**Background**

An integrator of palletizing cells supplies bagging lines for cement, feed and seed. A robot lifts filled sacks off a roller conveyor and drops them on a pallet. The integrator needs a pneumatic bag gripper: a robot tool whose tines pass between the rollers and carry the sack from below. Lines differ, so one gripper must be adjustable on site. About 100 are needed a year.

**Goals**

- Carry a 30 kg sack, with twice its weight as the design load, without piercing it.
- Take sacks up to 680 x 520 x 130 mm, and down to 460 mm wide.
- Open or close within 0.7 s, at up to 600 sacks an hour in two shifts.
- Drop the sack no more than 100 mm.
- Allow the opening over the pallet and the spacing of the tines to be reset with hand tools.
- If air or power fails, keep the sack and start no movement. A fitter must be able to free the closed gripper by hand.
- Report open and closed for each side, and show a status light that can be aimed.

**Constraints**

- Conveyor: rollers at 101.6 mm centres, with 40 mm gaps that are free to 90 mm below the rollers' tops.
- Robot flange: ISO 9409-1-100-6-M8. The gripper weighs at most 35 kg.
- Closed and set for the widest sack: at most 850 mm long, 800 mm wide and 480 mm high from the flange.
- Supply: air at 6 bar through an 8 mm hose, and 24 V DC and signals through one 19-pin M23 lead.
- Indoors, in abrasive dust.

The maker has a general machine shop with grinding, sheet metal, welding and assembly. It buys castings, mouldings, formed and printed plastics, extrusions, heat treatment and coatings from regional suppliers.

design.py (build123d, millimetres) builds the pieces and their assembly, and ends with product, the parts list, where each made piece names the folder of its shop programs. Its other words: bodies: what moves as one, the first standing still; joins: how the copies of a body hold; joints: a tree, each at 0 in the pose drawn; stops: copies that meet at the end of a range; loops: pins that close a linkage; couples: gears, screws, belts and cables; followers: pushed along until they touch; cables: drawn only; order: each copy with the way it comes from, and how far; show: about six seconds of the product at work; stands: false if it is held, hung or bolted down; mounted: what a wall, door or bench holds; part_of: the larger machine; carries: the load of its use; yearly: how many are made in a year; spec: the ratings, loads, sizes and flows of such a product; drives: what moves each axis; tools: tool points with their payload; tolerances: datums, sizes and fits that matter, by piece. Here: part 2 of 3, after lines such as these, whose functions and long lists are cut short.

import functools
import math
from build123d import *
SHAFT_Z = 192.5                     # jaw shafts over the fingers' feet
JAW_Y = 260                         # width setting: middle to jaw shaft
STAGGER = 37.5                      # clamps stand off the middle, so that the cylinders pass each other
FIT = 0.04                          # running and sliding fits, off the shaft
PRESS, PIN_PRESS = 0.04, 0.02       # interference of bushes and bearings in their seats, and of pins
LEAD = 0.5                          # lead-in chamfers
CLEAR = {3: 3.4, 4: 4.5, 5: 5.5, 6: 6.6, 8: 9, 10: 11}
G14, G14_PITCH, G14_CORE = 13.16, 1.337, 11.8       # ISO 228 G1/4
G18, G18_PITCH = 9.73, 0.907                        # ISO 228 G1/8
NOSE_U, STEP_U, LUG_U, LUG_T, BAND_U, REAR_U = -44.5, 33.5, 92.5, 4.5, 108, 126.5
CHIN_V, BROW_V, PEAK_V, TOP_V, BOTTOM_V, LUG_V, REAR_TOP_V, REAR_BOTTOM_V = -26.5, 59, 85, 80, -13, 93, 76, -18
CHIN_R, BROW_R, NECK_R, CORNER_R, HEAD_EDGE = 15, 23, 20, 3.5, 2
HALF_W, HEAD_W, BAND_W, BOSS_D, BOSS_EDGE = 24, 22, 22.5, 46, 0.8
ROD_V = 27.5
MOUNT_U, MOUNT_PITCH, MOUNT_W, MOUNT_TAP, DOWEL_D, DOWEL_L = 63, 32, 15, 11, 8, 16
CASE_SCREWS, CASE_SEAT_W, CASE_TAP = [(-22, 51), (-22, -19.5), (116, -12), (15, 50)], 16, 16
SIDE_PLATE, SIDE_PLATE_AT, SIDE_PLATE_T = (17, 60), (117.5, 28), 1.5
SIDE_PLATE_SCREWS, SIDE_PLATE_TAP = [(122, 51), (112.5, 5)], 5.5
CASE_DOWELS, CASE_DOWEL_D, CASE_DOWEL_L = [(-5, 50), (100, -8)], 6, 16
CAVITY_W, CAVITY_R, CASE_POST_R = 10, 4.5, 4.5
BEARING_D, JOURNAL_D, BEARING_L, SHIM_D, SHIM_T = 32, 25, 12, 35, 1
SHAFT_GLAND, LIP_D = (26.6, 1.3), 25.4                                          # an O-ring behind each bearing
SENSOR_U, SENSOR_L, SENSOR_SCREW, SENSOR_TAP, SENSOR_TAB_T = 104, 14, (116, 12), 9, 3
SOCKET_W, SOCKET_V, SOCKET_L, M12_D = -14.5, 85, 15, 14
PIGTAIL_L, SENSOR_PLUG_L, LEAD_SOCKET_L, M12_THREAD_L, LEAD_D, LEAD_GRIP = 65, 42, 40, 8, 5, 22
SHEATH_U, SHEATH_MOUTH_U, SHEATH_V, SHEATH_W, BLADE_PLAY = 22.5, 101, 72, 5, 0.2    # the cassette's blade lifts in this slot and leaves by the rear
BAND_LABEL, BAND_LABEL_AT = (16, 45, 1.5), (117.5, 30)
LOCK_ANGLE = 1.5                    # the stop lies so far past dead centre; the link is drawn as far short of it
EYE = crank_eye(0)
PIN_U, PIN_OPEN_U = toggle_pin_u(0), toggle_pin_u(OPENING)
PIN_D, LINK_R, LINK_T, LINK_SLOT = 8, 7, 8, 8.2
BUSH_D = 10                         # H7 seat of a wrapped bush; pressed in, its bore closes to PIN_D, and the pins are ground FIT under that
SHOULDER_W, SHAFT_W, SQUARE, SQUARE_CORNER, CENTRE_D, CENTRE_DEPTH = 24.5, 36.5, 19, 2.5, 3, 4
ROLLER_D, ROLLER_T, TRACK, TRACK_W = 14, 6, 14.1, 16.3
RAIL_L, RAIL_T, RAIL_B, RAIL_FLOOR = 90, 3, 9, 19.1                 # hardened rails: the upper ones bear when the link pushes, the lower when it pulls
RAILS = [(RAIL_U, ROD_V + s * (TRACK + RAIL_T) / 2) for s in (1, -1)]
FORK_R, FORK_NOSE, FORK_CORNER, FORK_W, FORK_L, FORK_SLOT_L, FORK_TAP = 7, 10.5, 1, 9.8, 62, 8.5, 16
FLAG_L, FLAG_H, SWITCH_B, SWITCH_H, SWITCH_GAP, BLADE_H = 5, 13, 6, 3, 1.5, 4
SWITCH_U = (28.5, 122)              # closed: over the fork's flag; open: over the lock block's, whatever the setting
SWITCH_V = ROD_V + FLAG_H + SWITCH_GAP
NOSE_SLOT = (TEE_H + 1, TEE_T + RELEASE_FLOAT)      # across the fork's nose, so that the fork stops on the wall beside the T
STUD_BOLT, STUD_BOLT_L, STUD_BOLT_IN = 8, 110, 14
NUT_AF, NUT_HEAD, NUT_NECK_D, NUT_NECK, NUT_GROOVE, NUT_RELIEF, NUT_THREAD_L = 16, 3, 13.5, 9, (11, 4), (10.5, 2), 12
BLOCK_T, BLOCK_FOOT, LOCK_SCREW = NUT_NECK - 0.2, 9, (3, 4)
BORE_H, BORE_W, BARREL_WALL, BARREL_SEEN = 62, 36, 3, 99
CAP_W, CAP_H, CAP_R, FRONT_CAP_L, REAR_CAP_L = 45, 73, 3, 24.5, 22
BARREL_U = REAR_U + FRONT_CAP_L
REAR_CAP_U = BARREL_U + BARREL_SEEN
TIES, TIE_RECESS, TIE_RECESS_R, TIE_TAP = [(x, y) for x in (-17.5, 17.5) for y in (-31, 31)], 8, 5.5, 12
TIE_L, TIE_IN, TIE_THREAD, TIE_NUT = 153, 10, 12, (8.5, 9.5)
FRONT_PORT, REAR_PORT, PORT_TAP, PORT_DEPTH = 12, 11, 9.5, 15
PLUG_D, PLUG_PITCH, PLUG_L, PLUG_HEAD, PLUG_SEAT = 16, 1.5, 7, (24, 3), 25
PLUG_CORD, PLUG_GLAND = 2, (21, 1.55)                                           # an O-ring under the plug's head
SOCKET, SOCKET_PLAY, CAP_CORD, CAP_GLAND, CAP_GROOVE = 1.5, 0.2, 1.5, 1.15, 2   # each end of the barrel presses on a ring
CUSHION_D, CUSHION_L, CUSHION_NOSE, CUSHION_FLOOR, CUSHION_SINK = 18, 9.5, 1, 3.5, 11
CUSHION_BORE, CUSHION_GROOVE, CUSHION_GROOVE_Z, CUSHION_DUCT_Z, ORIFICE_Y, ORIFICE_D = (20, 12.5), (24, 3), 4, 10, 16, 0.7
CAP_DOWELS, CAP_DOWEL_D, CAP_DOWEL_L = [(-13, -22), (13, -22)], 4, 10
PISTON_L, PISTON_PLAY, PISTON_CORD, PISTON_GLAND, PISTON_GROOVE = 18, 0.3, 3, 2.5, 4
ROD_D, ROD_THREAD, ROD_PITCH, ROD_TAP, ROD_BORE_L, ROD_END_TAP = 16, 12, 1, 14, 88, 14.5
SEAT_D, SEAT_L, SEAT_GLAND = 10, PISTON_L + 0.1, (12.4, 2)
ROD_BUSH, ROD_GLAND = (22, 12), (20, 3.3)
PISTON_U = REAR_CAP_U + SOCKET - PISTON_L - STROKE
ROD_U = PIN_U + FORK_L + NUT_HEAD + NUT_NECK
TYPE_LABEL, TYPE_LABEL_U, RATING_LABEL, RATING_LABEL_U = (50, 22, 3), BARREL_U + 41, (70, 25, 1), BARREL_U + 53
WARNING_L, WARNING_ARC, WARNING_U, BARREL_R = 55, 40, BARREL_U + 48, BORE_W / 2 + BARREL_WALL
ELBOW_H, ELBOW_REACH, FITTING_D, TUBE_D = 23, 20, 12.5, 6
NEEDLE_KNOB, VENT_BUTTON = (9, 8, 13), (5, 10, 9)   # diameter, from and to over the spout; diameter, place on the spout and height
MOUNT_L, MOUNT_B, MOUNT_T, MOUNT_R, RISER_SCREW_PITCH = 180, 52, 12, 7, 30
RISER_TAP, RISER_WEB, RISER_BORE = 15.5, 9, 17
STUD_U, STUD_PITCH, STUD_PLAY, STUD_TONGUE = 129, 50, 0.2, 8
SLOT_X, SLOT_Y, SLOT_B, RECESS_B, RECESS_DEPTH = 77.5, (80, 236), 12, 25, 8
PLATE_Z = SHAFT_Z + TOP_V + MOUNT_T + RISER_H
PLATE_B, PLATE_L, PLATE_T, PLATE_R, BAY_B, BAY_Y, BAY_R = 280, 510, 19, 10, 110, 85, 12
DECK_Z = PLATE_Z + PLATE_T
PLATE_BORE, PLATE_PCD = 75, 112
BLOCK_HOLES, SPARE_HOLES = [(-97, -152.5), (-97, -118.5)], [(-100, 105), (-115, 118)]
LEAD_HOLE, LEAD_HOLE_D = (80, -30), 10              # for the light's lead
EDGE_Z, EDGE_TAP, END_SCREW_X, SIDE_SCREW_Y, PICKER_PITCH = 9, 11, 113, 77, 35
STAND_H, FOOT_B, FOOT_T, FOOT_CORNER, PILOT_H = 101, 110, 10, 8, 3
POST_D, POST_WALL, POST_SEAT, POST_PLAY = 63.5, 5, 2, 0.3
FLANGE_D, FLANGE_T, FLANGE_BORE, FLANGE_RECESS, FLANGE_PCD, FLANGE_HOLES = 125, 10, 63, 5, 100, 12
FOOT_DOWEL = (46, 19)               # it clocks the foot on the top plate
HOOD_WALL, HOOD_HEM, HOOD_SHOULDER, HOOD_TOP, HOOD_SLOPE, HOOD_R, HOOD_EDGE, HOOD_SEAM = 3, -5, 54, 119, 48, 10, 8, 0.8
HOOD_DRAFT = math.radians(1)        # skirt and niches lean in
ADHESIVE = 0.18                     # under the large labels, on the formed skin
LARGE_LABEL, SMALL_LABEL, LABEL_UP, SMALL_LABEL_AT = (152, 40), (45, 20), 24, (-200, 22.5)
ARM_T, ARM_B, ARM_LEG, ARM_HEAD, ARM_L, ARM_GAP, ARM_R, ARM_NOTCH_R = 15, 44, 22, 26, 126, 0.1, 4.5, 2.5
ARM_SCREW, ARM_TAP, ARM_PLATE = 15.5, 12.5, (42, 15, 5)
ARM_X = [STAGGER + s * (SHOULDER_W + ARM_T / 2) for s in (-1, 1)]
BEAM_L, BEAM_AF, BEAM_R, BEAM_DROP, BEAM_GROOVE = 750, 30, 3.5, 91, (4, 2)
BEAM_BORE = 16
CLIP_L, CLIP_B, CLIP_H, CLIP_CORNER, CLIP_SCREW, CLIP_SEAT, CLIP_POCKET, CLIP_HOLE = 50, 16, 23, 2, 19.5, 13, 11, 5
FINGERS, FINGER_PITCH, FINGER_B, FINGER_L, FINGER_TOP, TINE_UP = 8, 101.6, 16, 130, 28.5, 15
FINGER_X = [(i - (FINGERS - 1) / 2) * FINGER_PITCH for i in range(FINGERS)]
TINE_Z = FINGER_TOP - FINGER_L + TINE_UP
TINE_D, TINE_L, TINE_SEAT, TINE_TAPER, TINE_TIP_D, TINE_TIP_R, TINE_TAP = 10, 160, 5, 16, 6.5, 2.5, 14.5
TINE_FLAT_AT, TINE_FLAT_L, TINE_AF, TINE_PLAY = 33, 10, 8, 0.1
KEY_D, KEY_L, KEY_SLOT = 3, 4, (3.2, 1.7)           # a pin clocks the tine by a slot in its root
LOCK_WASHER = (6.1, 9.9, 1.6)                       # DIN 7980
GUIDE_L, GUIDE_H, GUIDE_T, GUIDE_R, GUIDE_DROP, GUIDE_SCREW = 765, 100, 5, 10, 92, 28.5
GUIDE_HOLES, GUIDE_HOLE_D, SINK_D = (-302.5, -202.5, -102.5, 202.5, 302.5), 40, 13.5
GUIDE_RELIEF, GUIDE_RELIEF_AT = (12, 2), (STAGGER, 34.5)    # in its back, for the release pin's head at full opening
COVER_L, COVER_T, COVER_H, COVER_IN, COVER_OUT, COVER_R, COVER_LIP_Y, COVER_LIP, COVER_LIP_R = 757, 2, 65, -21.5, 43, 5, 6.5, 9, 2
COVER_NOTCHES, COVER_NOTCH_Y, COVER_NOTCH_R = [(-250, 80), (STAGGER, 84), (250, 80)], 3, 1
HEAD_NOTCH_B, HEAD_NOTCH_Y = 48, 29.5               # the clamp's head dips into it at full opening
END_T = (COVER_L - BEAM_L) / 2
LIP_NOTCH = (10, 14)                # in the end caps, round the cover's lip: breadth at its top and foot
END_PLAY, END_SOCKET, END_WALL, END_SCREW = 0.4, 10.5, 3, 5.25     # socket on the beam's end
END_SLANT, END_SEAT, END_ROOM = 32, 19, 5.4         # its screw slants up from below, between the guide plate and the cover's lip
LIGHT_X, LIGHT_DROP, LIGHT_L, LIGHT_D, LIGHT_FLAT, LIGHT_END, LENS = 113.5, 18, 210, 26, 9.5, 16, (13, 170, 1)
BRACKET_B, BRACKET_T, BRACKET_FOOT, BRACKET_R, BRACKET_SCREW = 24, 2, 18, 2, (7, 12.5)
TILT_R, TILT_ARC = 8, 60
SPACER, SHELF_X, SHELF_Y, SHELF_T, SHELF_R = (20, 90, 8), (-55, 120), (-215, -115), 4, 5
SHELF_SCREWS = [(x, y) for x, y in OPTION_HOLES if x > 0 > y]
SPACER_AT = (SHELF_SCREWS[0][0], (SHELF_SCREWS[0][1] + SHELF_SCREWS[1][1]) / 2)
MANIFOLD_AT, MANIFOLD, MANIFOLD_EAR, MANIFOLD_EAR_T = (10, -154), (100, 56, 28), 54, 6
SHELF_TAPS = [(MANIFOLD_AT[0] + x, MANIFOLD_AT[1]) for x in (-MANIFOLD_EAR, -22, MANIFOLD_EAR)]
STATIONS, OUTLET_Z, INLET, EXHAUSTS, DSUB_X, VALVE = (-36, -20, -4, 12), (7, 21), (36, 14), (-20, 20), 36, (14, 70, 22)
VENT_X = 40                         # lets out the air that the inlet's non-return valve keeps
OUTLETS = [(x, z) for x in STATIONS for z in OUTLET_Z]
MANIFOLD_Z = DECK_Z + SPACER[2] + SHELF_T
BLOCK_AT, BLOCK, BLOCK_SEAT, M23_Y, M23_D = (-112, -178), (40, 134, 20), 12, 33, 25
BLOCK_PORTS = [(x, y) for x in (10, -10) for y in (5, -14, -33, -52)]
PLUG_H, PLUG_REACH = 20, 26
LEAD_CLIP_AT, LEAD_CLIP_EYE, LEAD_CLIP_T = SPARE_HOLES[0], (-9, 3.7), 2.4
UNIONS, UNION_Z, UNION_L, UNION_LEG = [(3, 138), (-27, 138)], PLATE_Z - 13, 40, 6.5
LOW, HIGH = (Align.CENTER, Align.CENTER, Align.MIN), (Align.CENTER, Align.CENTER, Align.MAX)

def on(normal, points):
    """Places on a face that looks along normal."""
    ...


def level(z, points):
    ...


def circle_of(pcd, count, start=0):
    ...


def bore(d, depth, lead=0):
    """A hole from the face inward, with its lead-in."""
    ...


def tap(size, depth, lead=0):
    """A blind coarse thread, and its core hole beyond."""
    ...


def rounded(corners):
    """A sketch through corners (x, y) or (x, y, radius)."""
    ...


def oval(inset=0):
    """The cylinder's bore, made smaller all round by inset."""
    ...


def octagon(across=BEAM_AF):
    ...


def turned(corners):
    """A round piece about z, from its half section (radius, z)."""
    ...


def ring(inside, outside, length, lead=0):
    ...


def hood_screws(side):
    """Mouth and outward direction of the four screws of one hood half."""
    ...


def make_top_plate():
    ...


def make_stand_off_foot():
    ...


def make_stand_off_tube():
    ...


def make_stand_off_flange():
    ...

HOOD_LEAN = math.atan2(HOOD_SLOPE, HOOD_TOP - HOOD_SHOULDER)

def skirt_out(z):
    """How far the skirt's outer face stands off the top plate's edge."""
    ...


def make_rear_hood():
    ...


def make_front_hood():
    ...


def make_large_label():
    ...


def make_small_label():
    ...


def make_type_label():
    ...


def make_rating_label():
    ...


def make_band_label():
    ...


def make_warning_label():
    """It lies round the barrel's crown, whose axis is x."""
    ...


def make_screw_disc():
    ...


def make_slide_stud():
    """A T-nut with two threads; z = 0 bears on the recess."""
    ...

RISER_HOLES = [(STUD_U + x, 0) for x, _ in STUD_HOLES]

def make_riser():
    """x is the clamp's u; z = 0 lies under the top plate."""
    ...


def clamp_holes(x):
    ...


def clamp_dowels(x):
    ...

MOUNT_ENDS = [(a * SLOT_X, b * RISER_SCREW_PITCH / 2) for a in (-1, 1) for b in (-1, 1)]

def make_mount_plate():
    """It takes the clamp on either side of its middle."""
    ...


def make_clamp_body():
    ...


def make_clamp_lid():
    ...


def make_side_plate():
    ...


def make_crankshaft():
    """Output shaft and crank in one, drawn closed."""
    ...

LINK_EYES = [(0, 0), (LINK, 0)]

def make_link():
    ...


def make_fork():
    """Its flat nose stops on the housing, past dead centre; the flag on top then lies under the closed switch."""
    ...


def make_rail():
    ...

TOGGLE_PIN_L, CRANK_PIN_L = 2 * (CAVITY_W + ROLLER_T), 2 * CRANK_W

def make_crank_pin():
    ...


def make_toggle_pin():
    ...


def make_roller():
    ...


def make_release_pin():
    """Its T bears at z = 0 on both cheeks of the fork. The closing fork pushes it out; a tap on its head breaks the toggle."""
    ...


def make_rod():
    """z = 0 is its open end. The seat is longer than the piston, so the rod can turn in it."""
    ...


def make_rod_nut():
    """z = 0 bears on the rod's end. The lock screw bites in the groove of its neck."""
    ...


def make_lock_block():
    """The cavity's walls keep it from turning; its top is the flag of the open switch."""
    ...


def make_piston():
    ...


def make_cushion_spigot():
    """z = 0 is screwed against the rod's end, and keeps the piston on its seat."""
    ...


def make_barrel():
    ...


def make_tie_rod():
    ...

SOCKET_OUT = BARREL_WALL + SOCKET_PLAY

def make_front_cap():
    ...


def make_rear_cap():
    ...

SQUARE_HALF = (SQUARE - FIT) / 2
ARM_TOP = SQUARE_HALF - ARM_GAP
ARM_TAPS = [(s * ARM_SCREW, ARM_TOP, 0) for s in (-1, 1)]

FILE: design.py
LEG_TAPS = [(0, -drop + s * half, 0) for drop, half in ((BEAM_DROP, CLIP_SCREW), (GUIDE_DROP, GUIDE_SCREW)) for s in (-1, 1)]


def arm_outline():
    side, notch = ARM_B / 2, SQUARE / 2
    return rounded([(-ARM_LEG, -ARM_L), (0, -ARM_L), (0, -ARM_HEAD, ARM_R), (side, -ARM_HEAD, ARM_R), (side, ARM_TOP), (notch, ARM_TOP),
                    (notch, -SQUARE_HALF, ARM_NOTCH_R), (-notch, -SQUARE_HALF, ARM_NOTCH_R), (-notch, ARM_TOP), (-ARM_LEG, ARM_TOP)])


def make_arm():
    """x outward and y up from the shaft. The notch is shallower than the square, so the arm plate grips."""
    with BuildPart() as arm:
        extrude(arm_outline(), ARM_T / 2, both=True)
        with on((0, 1, 0), ARM_TAPS):
            tap(6, ARM_TAP)
        with on((1, 0, 0), LEG_TAPS):
            bore(6, ARM_LEG)
    return arm.part


def make_arm_plate():
    with BuildPart() as plate:
        Box(*ARM_PLATE, align=LOW)
        with GridLocations(2 * ARM_SCREW, 0, 2, 1):
            Hole(CLEAR[6] / 2)
    return plate.part


def beam_section():
    with BuildSketch() as sketch:
        add(octagon())
        with PolarLocations(BEAM_AF / 2, 4):
            RectangleRounded(2 * BEAM_GROOVE[1], BEAM_GROOVE[0], 0.5, mode=Mode.SUBTRACT)
        Circle(BEAM_BORE / 2, mode=Mode.SUBTRACT)
    return sketch.sketch


END_X = [s * (BEAM_L / 2 - END_SCREW) for s in (-1, 1)]
END_WAY = (0, -math.sin(math.radians(END_SLANT)), -math.cos(math.radians(END_SLANT)))


def end_seat(x):
    """Under an end screw's head, from the beam's axis; z points out along the screw."""
    return Pos(x, 0) * Rot(X=180 - END_SLANT) * Pos(Z=END_SEAT)


def make_beam():
    with BuildPart() as beam:
        extrude(Plane.YZ * beam_section(), BEAM_L / 2, both=True)
        with Locations(*[end_seat(x) for x in END_X]):
            bore(5, END_SEAT)
    return beam.part


CLIP_HOLES = [(s * CLIP_SCREW, 0) for s in (-1, 1)]


def clip_section():
    with BuildSketch() as sketch:
        Rectangle(CLIP_L, CLIP_H, align=(Align.CENTER, Align.MIN))
        add(octagon(), mode=Mode.SUBTRACT)
    return sketch.sketch


def clip_pockets():
    with BuildSketch() as sketch:
        with GridLocations(2 * CLIP_SCREW + CLIP_POCKET, 0, 2, 1):
            SlotCenterToCenter(CLIP_POCKET, CLIP_POCKET)
    return sketch.sketch


def make_beam_cap():
    """z points outward from the beam's axis. Its legs stand clear, so the screws squeeze the beam."""
    with BuildPart() as cap:
        extrude(Plane.XZ * clip_section(), CLIP_B / 2, both=True)
        corners = cap.edges().filter_by(Axis.Z).group_by(Axis.X)
        chamfer(corners[0] + corners[-1], CLIP_CORNER)
        extrude(Pos(Z=CLIP_SEAT) * clip_pockets(), CLIP_H, mode=Mode.SUBTRACT)
        with Locations(*CLIP_HOLES):
            Hole(CLEAR[6] / 2)
        Hole(CLIP_HOLE / 2)
    return cap.part


FINGER_TAPS = [(0, -FINGER_B, s * CLIP_SCREW) for s in (-1, 1)]
KEY_AT = (-FINGER_B / 2, TINE_SEAT - FINGER_B, TINE_Z)


def make_finger():
    """y = 0 lies on the beam, z = 0 on its axis."""
    with BuildPart() as finger:
        with Locations((0, 0, FINGER_TOP)):
            Box(FINGER_B, FINGER_B, FINGER_L, align=(Align.CENTER, Align.MAX, Align.MAX))
        with on((0, -1, 0), FINGER_TAPS):
            bore(6, FINGER_B)
        with on((0, -1, 0), [(0, -FINGER_B, TINE_Z)]):
            bore(TINE_D, TINE_SEAT, LEAD)
            bore(CLEAR[6], FINGER_B)
        with on((-1, 0, 0), [KEY_AT]):
            bore(KEY_D - PIN_PRESS, FINGER_B / 2)
    return finger.part


def tine_profile():
    """Half section, from the root."""
    r = (TINE_D - TINE_PLAY) / 2
    return [(0, 0), (r - 0.3, 0), (r, 0.3), (r, TINE_L - TINE_TAPER), (TINE_TIP_D / 2, TINE_L, TINE_TIP_R), (0, TINE_L)]


def make_tine():
    with BuildPart() as tine:
        add(turned(tine_profile()))
        with on((0, 0, -1), [(0, 0, 0)]):
            tap(6, TINE_TAP)
        Box(2 * TINE_D, *KEY_SLOT, align=LOW, mode=Mode.SUBTRACT)
        with Locations(*[(s * (TINE_AF + TINE_D) / 2, 0, TINE_FLAT_AT) for s in (-1, 1)]):      # spanner flats
            Box(TINE_D, 2 * TINE_D, TINE_FLAT_L, mode=Mode.SUBTRACT)
    return tine.part


GUIDE_SCREWS = [(x, s * GUIDE_SCREW) for x in ARM_X for s in (-1, 1)]


def guide_blank():
    with BuildSketch() as sketch:
        RectangleRounded(GUIDE_L, GUIDE_H, GUIDE_R)
        with Locations(*[(x, 0) for x in GUIDE_HOLES]):
            Circle(GUIDE_HOLE_D / 2, mode=Mode.SUBTRACT)
    return sketch.sketch


def make_guide_plate():
    with BuildPart() as plate:
        extrude(guide_blank(), GUIDE_T)
        with Locations(*level(GUIDE_T, GUIDE_SCREWS)):
            bore(CLEAR[6], GUIDE_T, (SINK_D - CLEAR[6]) / 2)
        with on((0, 0, -1), [(*GUIDE_RELIEF_AT, 0)]):
            bore(*GUIDE_RELIEF)
    return plate.part


def cover_section(grow=0):
    """The folded sheet's section (y, z), made thicker on both faces by grow."""
    top, t, lip = COVER_H / 2 + grow, COVER_T + 2 * grow, COVER_LIP - COVER_H / 2 + grow
    out, back, r, lip_r = COVER_OUT + grow, COVER_LIP_Y - grow, COVER_R - grow, COVER_LIP_R - grow
    return rounded([(COVER_IN - grow, top), (out, top, r + t), (out, -top, r + t), (back, -top, lip_r + t), (back, lip), (back + t, lip),
                    (back + t, t - top, lip_r), (out - t, t - top, r), (out - t, top - t, r), (COVER_IN - grow, top - t)])


def cover_notches():
    """What is cut from the top wall (x, y): for arms, head and fingers' grip, and at the ends for the caps."""
    with BuildSketch() as sketch:
        for x, breadth, y in [(x, b, COVER_NOTCH_Y) for x, b in COVER_NOTCHES] + [(STAGGER, HEAD_NOTCH_B, HEAD_NOTCH_Y)]:
            with Locations((x, y)):
                RectangleRounded(breadth, COVER_H, COVER_NOTCH_R, align=(Align.CENTER, Align.MAX))
        with Locations(*[(s * COVER_L / 2, HEAD_NOTCH_Y) for s in (-1, 1)]):
            Rectangle(2 * (END_T + END_PLAY), COVER_H, align=(Align.CENTER, Align.MAX))
    return sketch.sketch


def make_side_cover():
    with BuildPart() as cover:
        extrude(Plane.YZ * cover_section(), COVER_L / 2, both=True)
        extrude(cover_notches(), COVER_H, mode=Mode.SUBTRACT)
    return cover.part


def cover_room():
    """What an end cap's flange leaves free for the cover and its lip."""
    back, foot, tip = COVER_LIP_Y - END_PLAY, COVER_T - COVER_H / 2, COVER_LIP + END_PLAY - COVER_H / 2
    return cover_section(END_PLAY) + rounded([(back, foot - 2 * COVER_T), (back + LIP_NOTCH[1], foot - 2 * COVER_T), (back + LIP_NOTCH[1], foot),
                                              (back + LIP_NOTCH[0], tip, COVER_LIP_R), (back, tip)])


@functools.cache
def make_right_end_cap():
    """x = 0 is the beam's end. The plug carries the cover, and the flange keeps it from sliding."""
    top = COVER_H / 2
    with BuildPart() as cap:
        with BuildSketch(Plane.YZ):
            add(rounded([(COVER_IN, -top, 3), (COVER_LIP_Y + COVER_T, -top), (COVER_LIP_Y + COVER_T, 1 - top), (COVER_OUT - 1, 1 - top, COVER_R),
                         (COVER_OUT - 1, top - 1, COVER_R), (COVER_IN, top - 1)]))
            add(cover_room(), mode=Mode.SUBTRACT)
            with Locations((COVER_IN, top)):
                Rectangle(HEAD_NOTCH_Y - END_PLAY - COVER_IN, 2 * COVER_T, align=(Align.MIN, Align.MAX))
        extrude(amount=END_T)
        fillet(cap.edges().group_by(Axis.Z)[-1].sort_by(Axis.X)[-1], COVER_T)
        with BuildSketch(Plane.YZ):
            add(rounded([(-END_WALL, 1 - top), (COVER_OUT - 1, 1 - top, COVER_R), (COVER_OUT - 1, top - 1, COVER_R), (-END_WALL, top - 1)]))
            add(cover_section(END_PLAY), mode=Mode.SUBTRACT)
            with Locations((BEAM_AF / 2 + END_PLAY, 0)):
                add(octagon(BEAM_AF + 2 * END_PLAY), mode=Mode.SUBTRACT)
            with Locations((BEAM_AF / 2 + END_WALL, top - 9)):
                RectangleRounded(20, 8, 2, mode=Mode.SUBTRACT)
        extrude(amount=-END_SOCKET)
        with Locations(Pos(0, BEAM_AF / 2) * end_seat(-END_SCREW)):
            bore(CLEAR[5], 2 * END_WALL)
            with Locations((0, -END_ROOM)):
                Box(END_SOCKET, BEAM_AF, BEAM_AF, align=(Align.CENTER, Align.MIN, Align.MIN), mode=Mode.SUBTRACT)
    return cap.part


def make_left_end_cap():
    with BuildPart() as cap:
        add(mirror(make_right_end_cap(), Plane.YZ, mode=Mode.PRIVATE))
    return cap.part


# ---- Light bracket, valve shelf
BRACKET_HOLES = [(s * BRACKET_SCREW[0], BRACKET_SCREW[1]) for s in (-1, 1)]


def bracket_leg():
    """The hanging leg (x, z), with its pivot hole and the slot that locks the tilt."""
    with BuildSketch() as sketch:
        Rectangle(BRACKET_B, LIGHT_DROP, align=(Align.CENTER, Align.MIN))
        Circle(BRACKET_B / 2)
        Circle(CLEAR[4] / 2, mode=Mode.SUBTRACT)
        SlotArc(Edge.make_circle(TILT_R, start_angle=90 - TILT_ARC, end_angle=90 + TILT_ARC), CLEAR[3], mode=Mode.SUBTRACT)
    return sketch.sketch


def make_light_bracket():
    """z = 0 lies under the top plate, y = 0 on the light's end."""
    t, low = BRACKET_T, -LIGHT_DROP - BRACKET_B / 2
    with BuildPart() as bracket:
        section = rounded([(0, low), (t, low), (t, -t, BRACKET_R), (BRACKET_FOOT, -t), (BRACKET_FOOT, 0), (0, 0, BRACKET_R + t)])
        extrude(Plane.YZ * section, BRACKET_B / 2, both=True)
        extrude(Pos(Z=-LIGHT_DROP) * (Plane.XZ * bracket_leg()), BRACKET_FOOT, both=True, mode=Mode.INTERSECT)
        fillet(bracket.edges().filter_by(Axis.Z).group_by(Axis.Y)[-1], BRACKET_R)
        with Locations(*BRACKET_HOLES):
            bore(CLEAR[4], t)
    return bracket.part


def shelf_blank():
    with BuildSketch() as sketch:
        add(rounded([(SHELF_X[i], SHELF_Y[j], SHELF_R) for i, j in ((0, 0), (1, 0), (1, 1), (0, 1))]))
        with Locations(*SHELF_SCREWS):
            Circle(CLEAR[6] / 2, mode=Mode.SUBTRACT)
    return sketch.sketch


def make_valve_plate():
    with BuildPart() as plate:
        extrude(shelf_blank(), SHELF_T)
        with Locations(*SHELF_TAPS):
            Hole(4 / 2)
    return plate.part


SPACER_HOLES = [(0, y - SPACER_AT[1]) for _, y in SHELF_SCREWS]


def make_valve_spacer():
    """It lifts the valve plate over the slide studs."""
    with BuildPart() as bar:
        Box(*SPACER, align=LOW)
        with Locations(*SPACER_HOLES):
            Hole(CLEAR[6] / 2)
    return bar.part


# ---- Bought parts
def hex_socket(across, depth):
    with BuildSketch() as sketch:
        RegularPolygon(across / 2, 6, major_radius=False)
    return extrude(sketch.sketch, -depth, mode=Mode.PRIVATE)


def screw(d, length, head, key, top):
    """head: its half section above the shank; top: the height of its face."""
    tip = min(0.6, 0.12 * d)
    with BuildPart() as piece:
        add(turned([(0, -length), (d / 2 - tip, -length), (d / 2, tip - length), *head, (0, top)]))
        add(Pos(Z=top) * hex_socket(key, min(0.5 * d, max(0.6 * top, 0.4 * d))), mode=Mode.SUBTRACT)
    return piece.part


def cap_screw(d, length):
    """ISO 4762"""
    across, key = {3: (5.5, 2.5), 4: (7, 3), 5: (8.5, 4), 6: (10, 5), 8: (13, 6), 10: (16, 8)}[d]
    return screw(d, length, [(d / 2, 0), (across / 2, 0), (across / 2, 0.9 * d), (across / 2 - 0.1 * d, d)], key, d)


def button_screw(d, length):
    """ISO 7380"""
    across, key, high = {3: (5.7, 2, 0.55 * d), 5: (9.5, 3, 0.55 * d), 6: (10.5, 4, 0.55 * d)}[d]
    crown = [(across / 2, 0.15 * high), (0.4 * across, 0.7 * high, 0.3 * d), (0.25 * across, high)]
    return screw(d, length, [(d / 2, 0), (across / 2, 0), *crown], key, high)


def sunk_screw(d, length):
    """ISO 10642"""
    return screw(d, length, [(d / 2, -0.62 * d), (1.12 * d, 0)], 4, 0)


def set_screw(d, length):
    """ISO 4026"""
    return screw(d, length, [(d / 2, 0)], d / 2, 0)


def threaded_rod(d, length):
    """DIN 976"""
    return turned([(0, -length), (d / 2 - LEAD, -length), (d / 2, LEAD - length), (d / 2, -LEAD), (d / 2 - LEAD, 0), (0, 0)])


def dowel(d, length):
    """ISO 2338"""
    return ring(0, d, length, 0.1 * d)


def hexagon(across):
    with BuildSketch() as sketch:
        RegularPolygon(across / 2, 6, major_radius=False)
    return sketch.sketch


def make_tie_nut():
    with BuildPart() as nut:
        add(ring(5, *TIE_NUT, 0.4))
        add(Pos(Z=TIE_NUT[1]) * hex_socket(5, 3.5), mode=Mode.SUBTRACT)
    return nut.part


def o_ring(inside, cord):
    with BuildPart() as seal:
        Torus((inside + cord) / 2, cord / 2)
    return seal.part


def oval_seal(inset, cord):
    """A round O-ring, as it lies in an oval groove; inset is that of its middle."""
    path = oval(inset).wire()
    with BuildPart() as seal:
        with BuildSketch(Plane(path @ 0, z_dir=path % 0)):
            Circle(cord / 2)
        sweep(path=path)
    return seal.part


def wrapped_bush(length):
    """As supplied: its seat closes both diameters by PRESS."""
    return ring(PIN_D + PRESS, BUSH_D + PRESS, length, 0.3)


def make_cushion_seal():
    """Its lip points at the piston: it holds the cushion, and lets the closing air past."""
    lip, back, length = CUSHION_D / 2 - 0.3, CUSHION_GROOVE[0] / 2, CUSHION_GROOVE[1]
    return turned([(lip, 0), (lip + 1, 0), (lip + 1.6, length / 2), (back - 0.8, 0), (back, 0), (back, length), (lip + 0.8, length)])


GLAND_AT = (SENSOR_U + SENSOR_L / 2, SOCKET_V, SOCKET_W)


def make_sensor():
    """The cassette, in the clamp's frame: a block with a spare M12 socket and the pigtail's gland outside, a blade with two switches inside."""
    front, neck, thick, upright = SENSOR_U - SENSOR_L / 2, SHEATH_MOUTH_U + BLADE_PLAY, 2 * (SHEATH_W - BLADE_PLAY), (Align.MIN, Align.MIN, Align.CENTER)
    tip, blade = SWITCH_U[0] - SWITCH_B / 2, SWITCH_V + SWITCH_H
    with BuildPart() as sensor:
        block = [(front, REAR_TOP_V, CORNER_R), (front + SENSOR_L, REAR_TOP_V), (front + SENSOR_L, LUG_V), (front, LUG_V)]
        extrude(rounded(block), HEAD_W, both=True)
        with Locations((neck, blade)):
            Box(REAR_U - BLADE_PLAY - neck, REAR_TOP_V - blade, thick, align=upright)
        with Locations((tip, blade)):
            Box(neck - tip, BLADE_H, thick, align=upright)
        with Locations(*[(u - SWITCH_B / 2, SWITCH_V) for u in SWITCH_U]):
            Box(SWITCH_B, SWITCH_H, thick, align=upright)
        with Locations((front + SENSOR_L, REAR_TOP_V, SENSOR_SCREW[1] / 2)):        # a tab covers the slot's mouth and takes the screw
            Box(REAR_U - front - SENSOR_L, SENSOR_TAB_T, 2 * SENSOR_SCREW[1], align=upright)
        with on((0, 1, 0), [(SENSOR_SCREW[0], REAR_TOP_V + SENSOR_TAB_T, SENSOR_SCREW[1])]):
            bore(CLEAR[4], SENSOR_TAB_T)
        with Locations(Plane((SENSOR_U, LUG_V, SOCKET_W), z_dir=(0, 1, 0)), Plane(GLAND_AT, z_dir=(1, 0, 0))):
            add(turned([(0, 0), (6, 0), (6, SOCKET_L - 3), (M12_D / 2, SOCKET_L - 3), (M12_D / 2, SOCKET_L), (0, SOCKET_L)]))
    return sensor.part


def m12_body(length):
    """Half section of a straight M12 connector from its cable's end: strain relief, grip and coupling ring."""
    return [(0, LEAD_GRIP), (LEAD_D / 2, LEAD_GRIP), (LEAD_D / 2, 0), (4, 0), (5.5, 2), (5, 4), (5, 11), (M12_D / 2, 15), (M12_D / 2, length - 13), (6, length - 13), (6, length - 12),
            (M12_D / 2 + 0.5, length - 12), (M12_D / 2 + 0.5, length)]


def make_sensor_plug():
    tip = SENSOR_PLUG_L + M12_THREAD_L
    return turned(m12_body(SENSOR_PLUG_L) + [(6, SENSOR_PLUG_L), (6, tip), (0, tip)])


def make_lead_socket():
    floor = LEAD_SOCKET_L - M12_THREAD_L - 1
    return turned(m12_body(LEAD_SOCKET_L) + [(6, LEAD_SOCKET_L), (6, floor), (0, floor)])


def push_in(thread, length, across, reach):
    """A fitting's threaded end, hexagon and round body."""
    with BuildPart() as fitting:
        Cylinder(thread / 2, length, align=HIGH)
        extrude(hexagon(across), 5)
        Cylinder(min(across, FITTING_D) / 2 - 0.5, reach, align=LOW)
    return fitting.part


def make_elbow():
    """The spout swivels; drawn along +x. The knob meters the air that leaves the cylinder, and the button vents it."""
    with BuildPart() as elbow:
        add(push_in(G14, 7, 15, ELBOW_H))
        with Locations((0, 0, ELBOW_H)):
            Sphere(FITTING_D / 2 - 0.25)
            Cylinder(NEEDLE_KNOB[0] / 3, NEEDLE_KNOB[1], align=LOW)
        with Locations((0, 0, ELBOW_H + NEEDLE_KNOB[2])):
            Cylinder(NEEDLE_KNOB[0] / 2, NEEDLE_KNOB[2] - NEEDLE_KNOB[1], align=HIGH)
        with Locations((VENT_BUTTON[1], 0, ELBOW_H)):
            Cylinder(VENT_BUTTON[0] / 2, VENT_BUTTON[2], align=LOW)
        with on((1, 0, 0), [(0, 0, ELBOW_H)]):
            add(turned([(0, 0), (FITTING_D / 2, 0), (FITTING_D / 2, ELBOW_REACH - 3), (4.5, ELBOW_REACH - 3), (4.5, ELBOW_REACH - 1.5),
                        (6, ELBOW_REACH - 1.5), (6, ELBOW_REACH), (0, ELBOW_REACH)]))
        with Locations((0, 0, ELBOW_H + 2)):
            bore(4.5, ELBOW_H + 9)
        with on((1, 0, 0), [(ELBOW_REACH, 0, ELBOW_H)]):
            bore(TUBE_D, 12)
            bore(4.2, ELBOW_REACH)
    return elbow.part


STRAIGHT_L, CHECK_L = 18, 28        # the longer one holds the inlet's non-return valve


def straight_fitting(thread, across, tube, length=STRAIGHT_L):
    with BuildPart() as fitting:
        add(push_in(thread, 6, across, length))
        with Locations((0, 0, length)):
            bore(tube, 12)
            bore(tube - 2, length + 6)
    return fitting.part


def blanking_plug(thread, length, head_d, head_l, key):
    with BuildPart() as plug:
        Cylinder(thread / 2, length, align=HIGH)
        Cylinder(head_d / 2, head_l, align=LOW)
        add(Pos(Z=head_l) * hex_socket(key, 5), mode=Mode.SUBTRACT)
    return plug.part


def make_union():
    """z = 0 at the mouths of its two legs."""
    with BuildPart() as union:
        with GridLocations(2 * UNION_LEG, 0, 2, 1):
            add(turned([(0, 0), (6, 0), (6, 1.5), (4.5, 1.5), (4.5, 3), (7, 3), (7, UNION_L / 2 + 4, 3), (0, UNION_L / 2 + 4)]))
        for s in (-1, 1):                                           # flutes between the ribs
            with Locations(*[Pos(s * UNION_LEG, 0, z) * Rot(Z=90 - 90 * s + turn) * Pos(7, 0) for turn in range(-100, 101, 40) for z in (7.5, 15.5)]):
                Box(2, 3, 7, mode=Mode.SUBTRACT)
        with Locations((0, 0, UNION_L / 2)):
            Cylinder(FITTING_D / 2, UNION_L / 2, align=LOW)
            Box(2 * UNION_LEG + 4, 4, 4, mode=Mode.SUBTRACT)
        with Locations((0, 0, UNION_L)):
            bore(TUBE_D, 12)
            bore(3.9, UNION_L / 2)
        with on((0, 0, -1), [(s * UNION_LEG, 0, 0) for s in (-1, 1)]):
            bore(TUBE_D, 12)
            bore(3.9, UNION_L / 2)
    return union.part


DSUB = (9, 40, 6)


def manifold_ports():
    """Thread, pitch, mouth and outward direction of each port."""
    face = MANIFOLD[1] / 2
    return [(G18, G18_PITCH, (x, face, z), (0, 1, 0)) for x, z in OUTLETS] + [(G14, G14_PITCH, (INLET[0], face, INLET[1]), (0, 1, 0))] + \
           [(G18, G18_PITCH, (x, -face, INLET[1]), (0, -1, 0)) for x in (*EXHAUSTS, VENT_X)]


def make_manifold():
    with BuildPart() as manifold:
        Box(*MANIFOLD, align=LOW)
        Box(2 * MANIFOLD_EAR + 10, 20, MANIFOLD_EAR_T, align=LOW)
        with Locations(*[(x, 0, MANIFOLD[2]) for x in STATIONS]):
            Box(*VALVE, align=LOW)
        with Locations((DSUB_X, 0, MANIFOLD[2])):
            Box(*DSUB, align=LOW)
        with GridLocations(2 * MANIFOLD_EAR, 0, 2, 1):
            Hole(CLEAR[4] / 2)
        for thread, _, mouth, way in manifold_ports():
            with on(way, [mouth]):
                bore(thread, 9)
    return manifold.part


def make_silencer():
    return push_in(G18, 6, 13, 18)


def make_manifold_vent():
    with BuildPart() as vent:
        add(push_in(G18, 6, 13, 10))
        with Locations((0, 0, 10)):                                 # push button
            Cylinder(3, 4, align=LOW)
    return vent.part


def make_grommet():
    r = LEAD_HOLE_D / 2
    return turned([(2.1, -PLATE_T), (r, -PLATE_T), (r, 0), (r + 1.5, 0), (r + 1.5, 2, 1), (2.1, 2)])


def make_lead_clip():
    """z = 0 lies on the top plate; the lead runs along y."""
    with BuildPart() as clip:
        with BuildSketch(Plane.XZ):
            with Locations(LEAD_CLIP_EYE):
                Circle(LEAD_CLIP_EYE[1])
                Circle(2.5, mode=Mode.SUBTRACT)
            with Locations((LEAD_CLIP_EYE[0] + 2.5, 0)):
                Rectangle(11.5, LEAD_CLIP_T, align=(Align.MIN, Align.MIN))
        extrude(amount=5, both=True)
        Hole(CLEAR[4] / 2)
    return clip.part


DSUB_PLUG = (15, 54, 20)

def make_dsub_plug():
    with BuildPart() as plug:
        Box(*DSUB_PLUG, align=LOW)
        chamfer(plug.edges().group_by(Axis.Z)[-1], 3)
        Box(DSUB[0] - FIT, DSUB[1] - FIT, DSUB[2], align=LOW, mode=Mode.SUBTRACT)        # the shell grips
    return plug.part


def make_junction_block():
    with BuildPart() as block:
        with BuildSketch():
            RectangleRounded(*BLOCK[:2], 4)
        extrude(amount=BLOCK[2])
        with Locations(*level(BLOCK[2], BLOCK_PORTS)):              # four take plugs, four are capped
            Cylinder(6, 5, align=LOW)
        with Locations((0, M23_Y, BLOCK[2])):
            Cylinder(11.5, 10, align=LOW)
        with Locations(*[(x - BLOCK_AT[0], y - BLOCK_AT[1], BLOCK[2]) for x, y in BLOCK_HOLES]):
            bore(7.5, BLOCK[2] - BLOCK_SEAT)
            bore(CLEAR[4], BLOCK[2])
    return block.part


M23_L = 66


def make_m23_plug():
    r = M23_D / 2
    return turned([(11.5, 0), (r, 0), (r, 18), (r - 2, 18), (r - 2, 48), (7, M23_L), (0, M23_L), (0, 10), (11.5, 10)])


def make_m12_plug():
    """Angled; the lead leaves along +x."""
    with BuildPart() as plug:
        Cylinder(M12_D / 2 + 0.5, 10, align=LOW)
        Cylinder(M12_D / 2 - 0.5, PLUG_H + 7, align=LOW)
        with on((1, 0, 0), [(0, 0, PLUG_H)]):
            Cone(6, 4, PLUG_REACH, align=LOW)
        Cylinder(6, 5, align=LOW, mode=Mode.SUBTRACT)
    return plug.part


def make_light():
    """y along it; each end has an M4 pivot and an M3 for the tilt slot."""
    with BuildPart() as light:
        with BuildSketch(Plane.XZ):
            Circle(LIGHT_D / 2 - 0.5)
            with Locations(*[(x, y) for x, y in circle_of(LIGHT_D, 12, 15) if y > -5]):     # cooling grooves
                Circle(1.5, mode=Mode.SUBTRACT)
        extrude(amount=LIGHT_L / 2, both=True)
        for way in (-1, 1):
            with on((0, way, 0), [(0, way * LIGHT_L / 2, 0)]):
                Cylinder(LIGHT_D / 2, LIGHT_END, align=HIGH)
                bore(4, 10)
            with on((0, way, 0), [(0, way * LIGHT_L / 2, TILT_R)]):
                bore(3, 8)
        split(bisect_by=Plane.XY.offset(-LIGHT_FLAT))
        with Locations((0, 0, -LIGHT_FLAT)):
            Box(*LENS, align=LOW, mode=Mode.SUBTRACT)
    return light.part


def make_lens():
    with BuildPart() as lens:
        Box(*LENS, align=LOW)
    return lens.part


# ---- Places
SIDES = [Rot(Z=turn) * Pos(0, JAW_Y, SHAFT_Z) for turn in (0, 180)]
CLAMPS = [side * Plane((STAGGER, 0, 0), x_dir=(0, -1, 0), z_dir=(-1, 0, 0)).location for side in SIDES]
CYLINDERS = [clamp * Pos(0, ROD_V) * Rot(Y=90) for clamp in CLAMPS]
LINKS = [clamp * Pos(*EYE) * Rot(Z=90 - LOCK_ANGLE) for clamp in CLAMPS]
FORKS = [clamp * Pos(PIN_U, ROD_V) for clamp in CLAMPS]
MOUNTS = [side * Pos(0, -MOUNT_U, TOP_V) for side in SIDES]
RISERS = [side * Pos(s * SLOT_X, 0, PLATE_Z - SHAFT_Z) * Rot(Z=-90) for side in SIDES for s in (-1, 1)]
ARMS = [side * Plane((x, 0, 0), x_dir=(0, 1, 0), z_dir=(1, 0, 0)).location for side in SIDES for x in ARM_X]
BEAMS = [side * Pos(Z=-BEAM_DROP) for side in SIDES]
COMBS = [place * Pos(x, 0) for place in BEAMS for x in FINGER_X]
OUTWARD = Plane((0, BEAM_AF / 2, 0), x_dir=(0, 0, 1), z_dir=(0, 1, 0)).location
CLIPS = [spot * OUTWARD for spot in COMBS + [place * Pos(x, 0) for place in BEAMS for x in ARM_X]]
GUIDES = [side * Pos(0, -ARM_LEG, -GUIDE_DROP) * Rot(X=90) for side in SIDES]
SPOUTS = [(240, 135), (45, 90)]                     # front and rear elbow of each clamp, swivelled toward their tubes
ELBOWS = [Pos((cylinder * Pos(0, CAP_H / 2, u)).position) * Rot(Z=turn) for cylinder, turns in zip(CYLINDERS, SPOUTS)
          for u, turn in zip((BARREL_U - FRONT_PORT, REAR_CAP_U + REAR_PORT), turns)]
PIGTAILS = [clamp * Pos(GLAND_AT) * Rot(Y=90) * Pos(Z=SOCKET_L) for clamp in CLAMPS]
LEAD_SOCKETS = [place * Pos(Z=PIGTAIL_L + SENSOR_PLUG_L + LEAD_SOCKET_L) * Rot(X=180) for place in PIGTAILS]
PLATE, DECK = Pos(Z=PLATE_Z), Pos(Z=DECK_Z)
LIGHT = Pos(LIGHT_X, 0, PLATE_Z - LIGHT_DROP)
BRACKETS = [Pos(LIGHT_X, 0, PLATE_Z) * Rot(Z=turn) * Pos(0, LIGHT_L / 2) for turn in (0, 180)]
VALVES = Pos(*MANIFOLD_AT, MANIFOLD_Z)
PORTS = [VALVES * Plane(mouth, z_dir=way).location for _, _, mouth, way in manifold_ports()]
JUNCTION = Pos(*BLOCK_AT, DECK_Z)
M12_PLUGS = [JUNCTION * Pos(x, y, BLOCK[2]) for x, y in BLOCK_PORTS[:4]]
FLIP = Rot(X=180)


def facing(origin, normal):
    return Plane(origin, z_dir=normal).location


if __name__ == "__main__":
    body, lid, crankshaft, link, fork = make_clamp_body(), make_clamp_lid(), make_crankshaft(), make_link(), make_fork()
    toggle_pin, roller, release_pin, rod, piston = make_toggle_pin(), make_roller(), make_release_pin(), make_rod(), make_piston()
    barrel, front_cap, rear_cap, side_plate, disc = make_barrel(), make_front_cap(), make_rear_cap(), make_side_plate(), make_screw_disc()
    stud, riser, mount_plate, arm, arm_plate = make_slide_stud(), make_riser(), make_mount_plate(), make_arm(), make_arm_plate()
    beam, beam_cap, finger, tine, guide_plate = make_beam(), make_beam_cap(), make_finger(), make_tine(), make_guide_plate()
    cover, right_cap, left_cap, bracket = make_side_cover(), make_right_end_cap(), make_left_end_cap(), make_light_bracket()
    large_label, small_label, sensor, elbow, union = make_large_label(), make_small_label(), make_sensor(), make_elbow(), make_union()
    bearing, shim = ring(JOURNAL_D, BEARING_D, BEARING_L, 0.3), ring(JOURNAL_D + 0.1, SHIM_D, SHIM_T)
    link_bush, roller_bush, rod_bush = wrapped_bush(LINK_T), wrapped_bush(ROLLER_T), ring(ROD_D, *ROD_BUSH, 0.3)
    crank_pin, cushion_spigot, cushion_seal, plug_seal = make_crank_pin(), make_cushion_spigot(), make_cushion_seal(), o_ring(PLUG_D, PLUG_CORD)
    sensor_plug, lead_socket = make_sensor_plug(), make_lead_socket()
    rail, rod_nut, lock_block, stud_bolt = make_rail(), make_rod_nut(), make_lock_block(), threaded_rod(STUD_BOLT, STUD_BOLT_L)
    rod_seal, seat_seal, shaft_seal = o_ring(ROD_D, 2.5), o_ring(SEAT_D, 1.5), o_ring(JOURNAL_D, 1)
    piston_seal, cap_seal = oval_seal(PISTON_GLAND - PISTON_CORD / 2, PISTON_CORD), oval_seal(CAP_GROOVE / 2 - SOCKET_OUT, CAP_CORD)
    washer, lock_washer = ring(8.4, 16, 1.6), ring(*LOCK_WASHER)
    rear_plug, outlet_plug = blanking_plug(PLUG_D, PLUG_L, *PLUG_HEAD, 8), blanking_plug(G18, 6, 13, 2.5, 5)
    type_label, rating_label, band_label, warning_label = make_type_label(), make_rating_label(), make_band_label(), make_warning_label()
    flats = [Plane((s * BARREL_R, 0, u), x_dir=(0, 0, 1), z_dir=(s, 0, 0)).location for s, u in ((1, TYPE_LABEL_U), (-1, RATING_LABEL_U))]
    crown = Plane((0, (BORE_H - BORE_W) / 2, WARNING_U), x_dir=(0, 0, 1), z_dir=(0, 1, 0)).location * Rot(X=-WARNING_ARC / 2)
    outlet, silencer, m12_plug = straight_fitting(G18, 11, TUBE_D), make_silencer(), make_m12_plug()
    cap_screw, button_screw, dowel = functools.cache(cap_screw), functools.cache(button_screw), functools.cache(dowel)
    guide_screw, lock_screw, tie_rod, tie_nut = sunk_screw(6, 12), set_screw(*LOCK_SCREW), make_tie_rod(), make_tie_nut()
    slope = Pos(0, PLATE_L / 2 + skirt_out(HOOD_SHOULDER), HOOD_SHOULDER) * Rot(X=math.degrees(HOOD_LEAN) - 90) * Pos(0, -LABEL_UP, ADHESIVE)
    flank = Plane((PLATE_B / 2 + skirt_out(SMALL_LABEL_AT[1]), *SMALL_LABEL_AT), x_dir=(0, 1, 0), z_dir=(1, 0, math.tan(HOOD_DRAFT))).location

    assembly = Compound(children=[
        PLATE * make_top_plate(),  # Top plate-1
        DECK * make_stand_off_foot(),  # Stand-off foot-1
        DECK * Pos(Z=FOOT_T - POST_SEAT) * make_stand_off_tube(),  # Stand-off tube-1
        DECK * Pos(Z=STAND_H - FLANGE_T) * make_stand_off_flange(),  # Stand-off flange-1
        *[DECK * Pos(p) * cap_screw(10, 25) for p in level(FOOT_T, circle_of(PLATE_PCD, 4, 45))],  # Foot screw
        DECK * Pos(*FOOT_DOWEL, -DOWEL_L / 2) * dowel(DOWEL_D, DOWEL_L),  # Foot dowel-1
        PLATE * make_front_hood(),  # Front hood-1
        PLATE * make_rear_hood(),  # Rear hood-1
        *[PLATE * facing(p, n) * Pos(Z=skirt_out(EDGE_Z - 5)) * button_screw(6, 12) for p, n in hood_screws(-1) + hood_screws(1)],  # Hood screw
        *[PLATE * Rot(Z=turn) * slope * large_label for turn in (180, 0)],  # Large label
        *[place * Pos(0, COVER_OUT) * Rot(X=-90) * large_label for place in BEAMS],  # Large label
        *[PLATE * Rot(Z=turn) * flank * small_label for turn in (0, 180)],  # Small label

        *[place * bracket for place in BRACKETS],  # Light bracket
        *[place * Pos(x, y, -BRACKET_T) * FLIP * cap_screw(4, 10) for place in BRACKETS for x, y in BRACKET_HOLES],  # Bracket screw
        LIGHT * make_light(),  # Light bar-1
        LIGHT * Pos(Z=-LIGHT_FLAT) * make_lens(),  # Light window-1
        *[place * facing((0, BRACKET_T, -LIGHT_DROP), (0, 1, 0)) * cap_screw(4, 10) for place in BRACKETS],  # Pivot screw
        *[place * facing((0, BRACKET_T, TILT_R - LIGHT_DROP), (0, 1, 0)) * cap_screw(3, 8) for place in BRACKETS],  # Tilt screw

        DECK * Pos(*SPACER_AT) * make_valve_spacer(),  # Valve spacer-1
        DECK * Pos(Z=SPACER[2]) * make_valve_plate(),  # Valve plate-1
        *[Pos(p) * cap_screw(6, 25) for p in level(MANIFOLD_Z, SHELF_SCREWS)],  # Shelf screw
        VALVES * make_manifold(),  # Valve manifold-1
        *[VALVES * Pos(s * MANIFOLD_EAR, 0, MANIFOLD_EAR_T) * cap_screw(4, 10) for s in (-1, 1)],  # Manifold screw
        *[port * outlet for port in PORTS[:2]],  # Outlet fitting
        *[port * outlet_plug for port in PORTS[2:8]],  # Outlet plug
        PORTS[8] * straight_fitting(G14, 15, 8, CHECK_L),  # Inlet fitting-1
        *[port * silencer for port in PORTS[9:11]],  # Silencer
        PORTS[11] * make_manifold_vent(),  # Manifold vent-1
        VALVES * Pos(DSUB_X, 0, MANIFOLD[2]) * make_dsub_plug(),  # Valve plug-1
        JUNCTION * make_junction_block(),  # Junction block-1
        *[DECK * Pos(p) * cap_screw(4, 20) for p in level(BLOCK_SEAT, BLOCK_HOLES)],  # Block screw
        JUNCTION * Pos(0, M23_Y, BLOCK[2]) * make_m23_plug(),  # Supply plug-1
        *[place * m12_plug for place in M12_PLUGS],  # Port plug
        *[Pos(p) * union for p in level(UNION_Z, UNIONS)],  # Y union
        DECK * Pos(*LEAD_HOLE) * make_grommet(),  # Grommet-1
        DECK * Pos(*LEAD_CLIP_AT) * make_lead_clip(),  # Lead clip-1
        DECK * Pos(*LEAD_CLIP_AT, LEAD_CLIP_T) * cap_screw(4, 10),  # Clip screw-1

        *[place * Pos(STUD_U, 0, PLATE_T - RECESS_DEPTH) * stud for place in RISERS],  # Slide stud
        *[place * riser for place in RISERS],  # Riser
        *[place * Pos(p) * FLIP * cap_screw(10, 35) for place in RISERS for p in level(-RISER_WEB, RISER_HOLES)],  # Slide screw
        *[place * mount_plate for place in MOUNTS],  # Mount plate
        *[place * Pos(p) * FLIP * cap_screw(10, 25) for place in MOUNTS for p in MOUNT_ENDS],  # Riser screw
        *[place * Pos(p) * washer for place in MOUNTS for p in level(MOUNT_T, clamp_holes(STAGGER))],  # Mount washer
        *[place * Pos(p) * cap_screw(8, 22) for place in MOUNTS for p in level(MOUNT_T + 1.6, clamp_holes(STAGGER))],  # Mount screw
        *[place * Pos(p) * dowel(DOWEL_D, DOWEL_L) for place in MOUNTS for p in level(-DOWEL_L / 2, clamp_dowels(STAGGER))],  # Mount dowel

        *[clamp * body for clamp in CLAMPS],  # Clamp body
        *[clamp * lid for clamp in CLAMPS],  # Clamp lid
        *[clamp * Pos(p) * dowel(CASE_DOWEL_D, CASE_DOWEL_L) for clamp in CLAMPS for p in level(-CASE_DOWEL_L / 2, CASE_DOWELS)],  # Case dowel
        *[clamp * Pos(p) * FLIP * cap_screw(5, 30) for clamp in CLAMPS for p in level(-CASE_SEAT_W, CASE_SCREWS)],  # Case screw
        *[clamp * Pos(*CASE_SCREWS[-1], -HEAD_W) * disc for clamp in CLAMPS],  # Screw disc
        *[clamp * Pos(Z=-BAND_W - SIDE_PLATE_T) * side_plate for clamp in CLAMPS],  # Side plate
        *[clamp * Pos(p) * FLIP * button_screw(3, 6) for clamp in CLAMPS for p in level(-BAND_W - SIDE_PLATE_T, SIDE_PLATE_SCREWS)],  # Side plate screw
        *[clamp * Pos(*BAND_LABEL_AT, BAND_W) * band_label for clamp in CLAMPS],  # Band label
        *[clamp * Rot(X=turn) * Pos(Z=CAVITY_W) * bearing for clamp in CLAMPS for turn in (0, 180)],  # Needle bearing
        *[clamp * Rot(X=turn) * Pos(Z=CAVITY_W - SHIM_T) * shim for clamp in CLAMPS for turn in (0, 180)],  # Thrust shim
        *[clamp * Rot(X=turn) * Pos(Z=CAVITY_W + BEARING_L + SHAFT_GLAND[1] / 2) * shaft_seal for clamp in CLAMPS for turn in (0, 180)],  # Shaft seal
        *[clamp * Pos(u, v + math.copysign(FIT / 2, v - ROD_V), s * (RAIL_FLOOR - RAIL_B / 2)) * rail for clamp in CLAMPS for s in (1, -1) for u, v in RAILS],  # Rail
        *[clamp * sensor for clamp in CLAMPS],  # Sensor
        *[clamp * facing((SENSOR_SCREW[0], REAR_TOP_V + SENSOR_TAB_T, SENSOR_SCREW[1]), (0, 1, 0)) * cap_screw(4, 10) for clamp in CLAMPS],  # Sensor screw
        *[place * Pos(Z=PIGTAIL_L) * sensor_plug for place in PIGTAILS],  # Sensor plug
        *[place * lead_socket for place in LEAD_SOCKETS],  # Lead socket
        *[place * Pos(NOSE_SLOT[1] - FORK_NOSE, 0) * Rot(Y=-90) * release_pin for place in FORKS],  # Release pin
        *[clamp * crankshaft for clamp in CLAMPS],  # Crankshaft
        *[clamp * Pos(*EYE, -CRANK_PIN_L / 2) * crank_pin for clamp in CLAMPS],  # Crank pin
        *[place * link for place in LINKS],  # Link
        *[place * Pos(p) * link_bush for place in LINKS for p in level(-LINK_T / 2, LINK_EYES)],  # Link bush
        *[place * fork for place in FORKS],  # Fork
        *[place * Pos(Z=-TOGGLE_PIN_L / 2) * toggle_pin for place in FORKS],  # Toggle pin
        *[place * Rot(X=turn) * Pos(Z=CAVITY_W) * roller for place in FORKS for turn in (0, 180)],  # Roller
        *[place * Rot(X=turn) * Pos(Z=CAVITY_W) * roller_bush for place in FORKS for turn in (0, 180)],  # Roller bush
        *[c * Pos(Z=PIN_U + FORK_L - STUD_BOLT_IN + STUD_BOLT_L) * stud_bolt for c in CYLINDERS],  # Setting stud

        *[c * Pos(Z=ROD_U) * rod_nut for c in CYLINDERS],  # Rod nut
        *[c * Pos(Z=ROD_U - NUT_NECK / 2) * lock_block for c in CYLINDERS],  # Lock block
        *[c * facing((NUT_GROOVE[0] / 2 + LOCK_SCREW[1], 0, ROD_U - NUT_NECK / 2), (1, 0, 0)) * lock_screw for c in CYLINDERS],  # Lock screw
        *[c * Pos(Z=ROD_U) * rod for c in CYLINDERS],  # Rod
        *[c * Pos(Z=PISTON_U) * piston for c in CYLINDERS],  # Piston
        *[c * Pos(Z=PISTON_U + PISTON_L / 2) * piston_seal for c in CYLINDERS],  # Piston seal
        *[c * Pos(Z=PISTON_U + PISTON_L - SEAT_GLAND[1] / 2) * seat_seal for c in CYLINDERS],  # Seat seal
        *[c * Pos(Z=PISTON_U + SEAT_L) * cushion_spigot for c in CYLINDERS],  # Cushion spigot
        *[c * Pos(Z=PISTON_U + SEAT_L + CUSHION_FLOOR) * cap_screw(6, 16) for c in CYLINDERS],  # Piston screw
        *[c * Pos(Z=BARREL_U) * front_cap for c in CYLINDERS],  # Front cap
        *[c * Pos(p) * dowel(CAP_DOWEL_D, CAP_DOWEL_L) for c in CYLINDERS for p in level(REAR_U - CAP_DOWEL_L / 2, CAP_DOWELS)],  # Cap dowel
        *[c * Pos(Z=REAR_U) * rod_bush for c in CYLINDERS],  # Rod bush
        *[c * Pos(Z=REAR_U + ROD_BUSH[1] + ROD_GLAND[1] / 2) * rod_seal for c in CYLINDERS],  # Rod seal
        *[c * Pos(Z=BARREL_U - SOCKET) * barrel for c in CYLINDERS],  # Barrel
        *[c * flats[0] * type_label for c in CYLINDERS],  # Type label
        *[c * flats[1] * rating_label for c in CYLINDERS],  # Rating label
        *[c * crown * warning_label for c in CYLINDERS],  # Warning label
        *[c * Pos(Z=u) * cap_seal for c in CYLINDERS for u in (BARREL_U - SOCKET - CAP_GLAND / 2, REAR_CAP_U + SOCKET + CAP_GLAND / 2)],  # Cap seal
        *[c * Pos(Z=REAR_CAP_U) * rear_cap for c in CYLINDERS],  # Rear cap
        *[c * Pos(Z=REAR_CAP_U + CUSHION_GROOVE_Z) * cushion_seal for c in CYLINDERS],  # Cushion seal
        *[c * Pos(p) * tie_rod for c in CYLINDERS for p in level(REAR_U - TIE_IN, TIES)],  # Tie rod
        *[c * Pos(p) * tie_nut for c in CYLINDERS for p in level(REAR_CAP_U + REAR_CAP_L - TIE_RECESS, TIES)],  # Tie nut
        *[c * Pos(Z=REAR_CAP_U + REAR_CAP_L - PLUG_HEAD[1]) * rear_plug for c in CYLINDERS],  # Rear plug
        *[c * Pos(Z=REAR_CAP_U + REAR_CAP_L - PLUG_HEAD[1] - PLUG_GLAND[1] / 2) * plug_seal for c in CYLINDERS],  # Plug seal
        *[place * elbow for place in ELBOWS],  # Elbow

        *[place * arm for place in ARMS],  # Arm
        *[place * Pos(0, SQUARE_HALF) * Rot(X=-90) * arm_plate for place in ARMS],  # Arm plate
        *[place * Pos(x, SQUARE_HALF + ARM_PLATE[2]) * Rot(X=-90) * cap_screw(6, 16) for place in ARMS for x, _, _ in ARM_TAPS],  # Arm screw
        *[place * Pos(0, BEAM_AF / 2) * beam for place in BEAMS],  # Beam
        *[place * beam_cap for place in CLIPS],  # Beam cap
        *[place * Pos(p) * cap_screw(6, 40) for place in CLIPS for p in level(CLIP_SEAT, CLIP_HOLES)],  # Cap screw
        *[place * finger for place in COMBS],  # Finger
        *[place * facing(KEY_AT, (1, 0, 0)) * dowel(KEY_D, KEY_L) for place in COMBS],  # Tine pin
        *[place * Pos(0, TINE_SEAT - FINGER_B, TINE_Z) * Rot(X=90) * tine for place in COMBS],  # Tine
        *[place * Pos(Z=TINE_Z) * Rot(X=-90) * lock_washer for place in COMBS],  # Lock washer
        *[place * Pos(0, LOCK_WASHER[2], TINE_Z) * Rot(X=-90) * cap_screw(6, 25) for place in COMBS],  # Tine screw
        *[place * guide_plate for place in GUIDES],  # Guide plate
        *[place * Pos(p) * guide_screw for place in GUIDES for p in level(GUIDE_T, GUIDE_SCREWS)],  # Guide screw
        *[place * cover for place in BEAMS],  # Side cover
        *[place * Pos(BEAM_L / 2, 0) * right_cap for place in BEAMS],  # Right end cap
        *[place * Pos(-BEAM_L / 2, 0) * left_cap for place in BEAMS],  # Left end cap
        *[place * Pos(0, BEAM_AF / 2) * end_seat(x) * button_screw(5, 10) for place in BEAMS for x in END_X],  # End screw
    ])


# ---- The product
AB = ("A", "B")
UP, DOWN = [0, 0, 1], [0, 0, -1]
ALU, STEEL, MILD_STEEL, SCREW_STEEL, STAINLESS = "aluminium 6061-T6", "steel C45", "mild steel S235", "free-cutting steel 11SMnPb30", "stainless steel 303"


def at(place, *point):
    return [round(c, 3) for c in (place * Pos(*point)).position] if point else [round(c, 3) for c in place.position]


def way(place, *direction):
    return [round(b - a, 3) for a, b in zip(at(place), at(place, *direction))]


def copies(name, count, k=0, start=0):
    """The copies of side k, where each side has count of them."""
    return [f"{name}-{start + k * count + i + 1}" for i in range(count)]


def of_side(k, counts):
    return [copy for name, count in counts.items() for copy in copies(name, count, k)]


def made(name, material, finish):
    return {name: {"folder": name.lower().replace(" ", "_").replace("-", "_"), "material": material, "finish": finish}}


def bought(name, what, finish, **more):
    return {name: {"bought": what, "finish": finish, **more}}


def thread(male, d, pitch, mouth, outward, length):
    return {"male": male, "d": d, "pitch": pitch, "from": list(mouth), "to": [p - length * n for p, n in zip(mouth, outward)]}


def spigot(d, pitch, length):
    return [thread(True, d, pitch, (0, 0, 0), UP, length)]


BLACK_OXIDE, HOOD_GREY, ORANGE = "blackened steel", "#2e3436 plastic", "#d9731a paint"
LIGHT_BAR = "LED status light bar 24 V 4 W with lead"
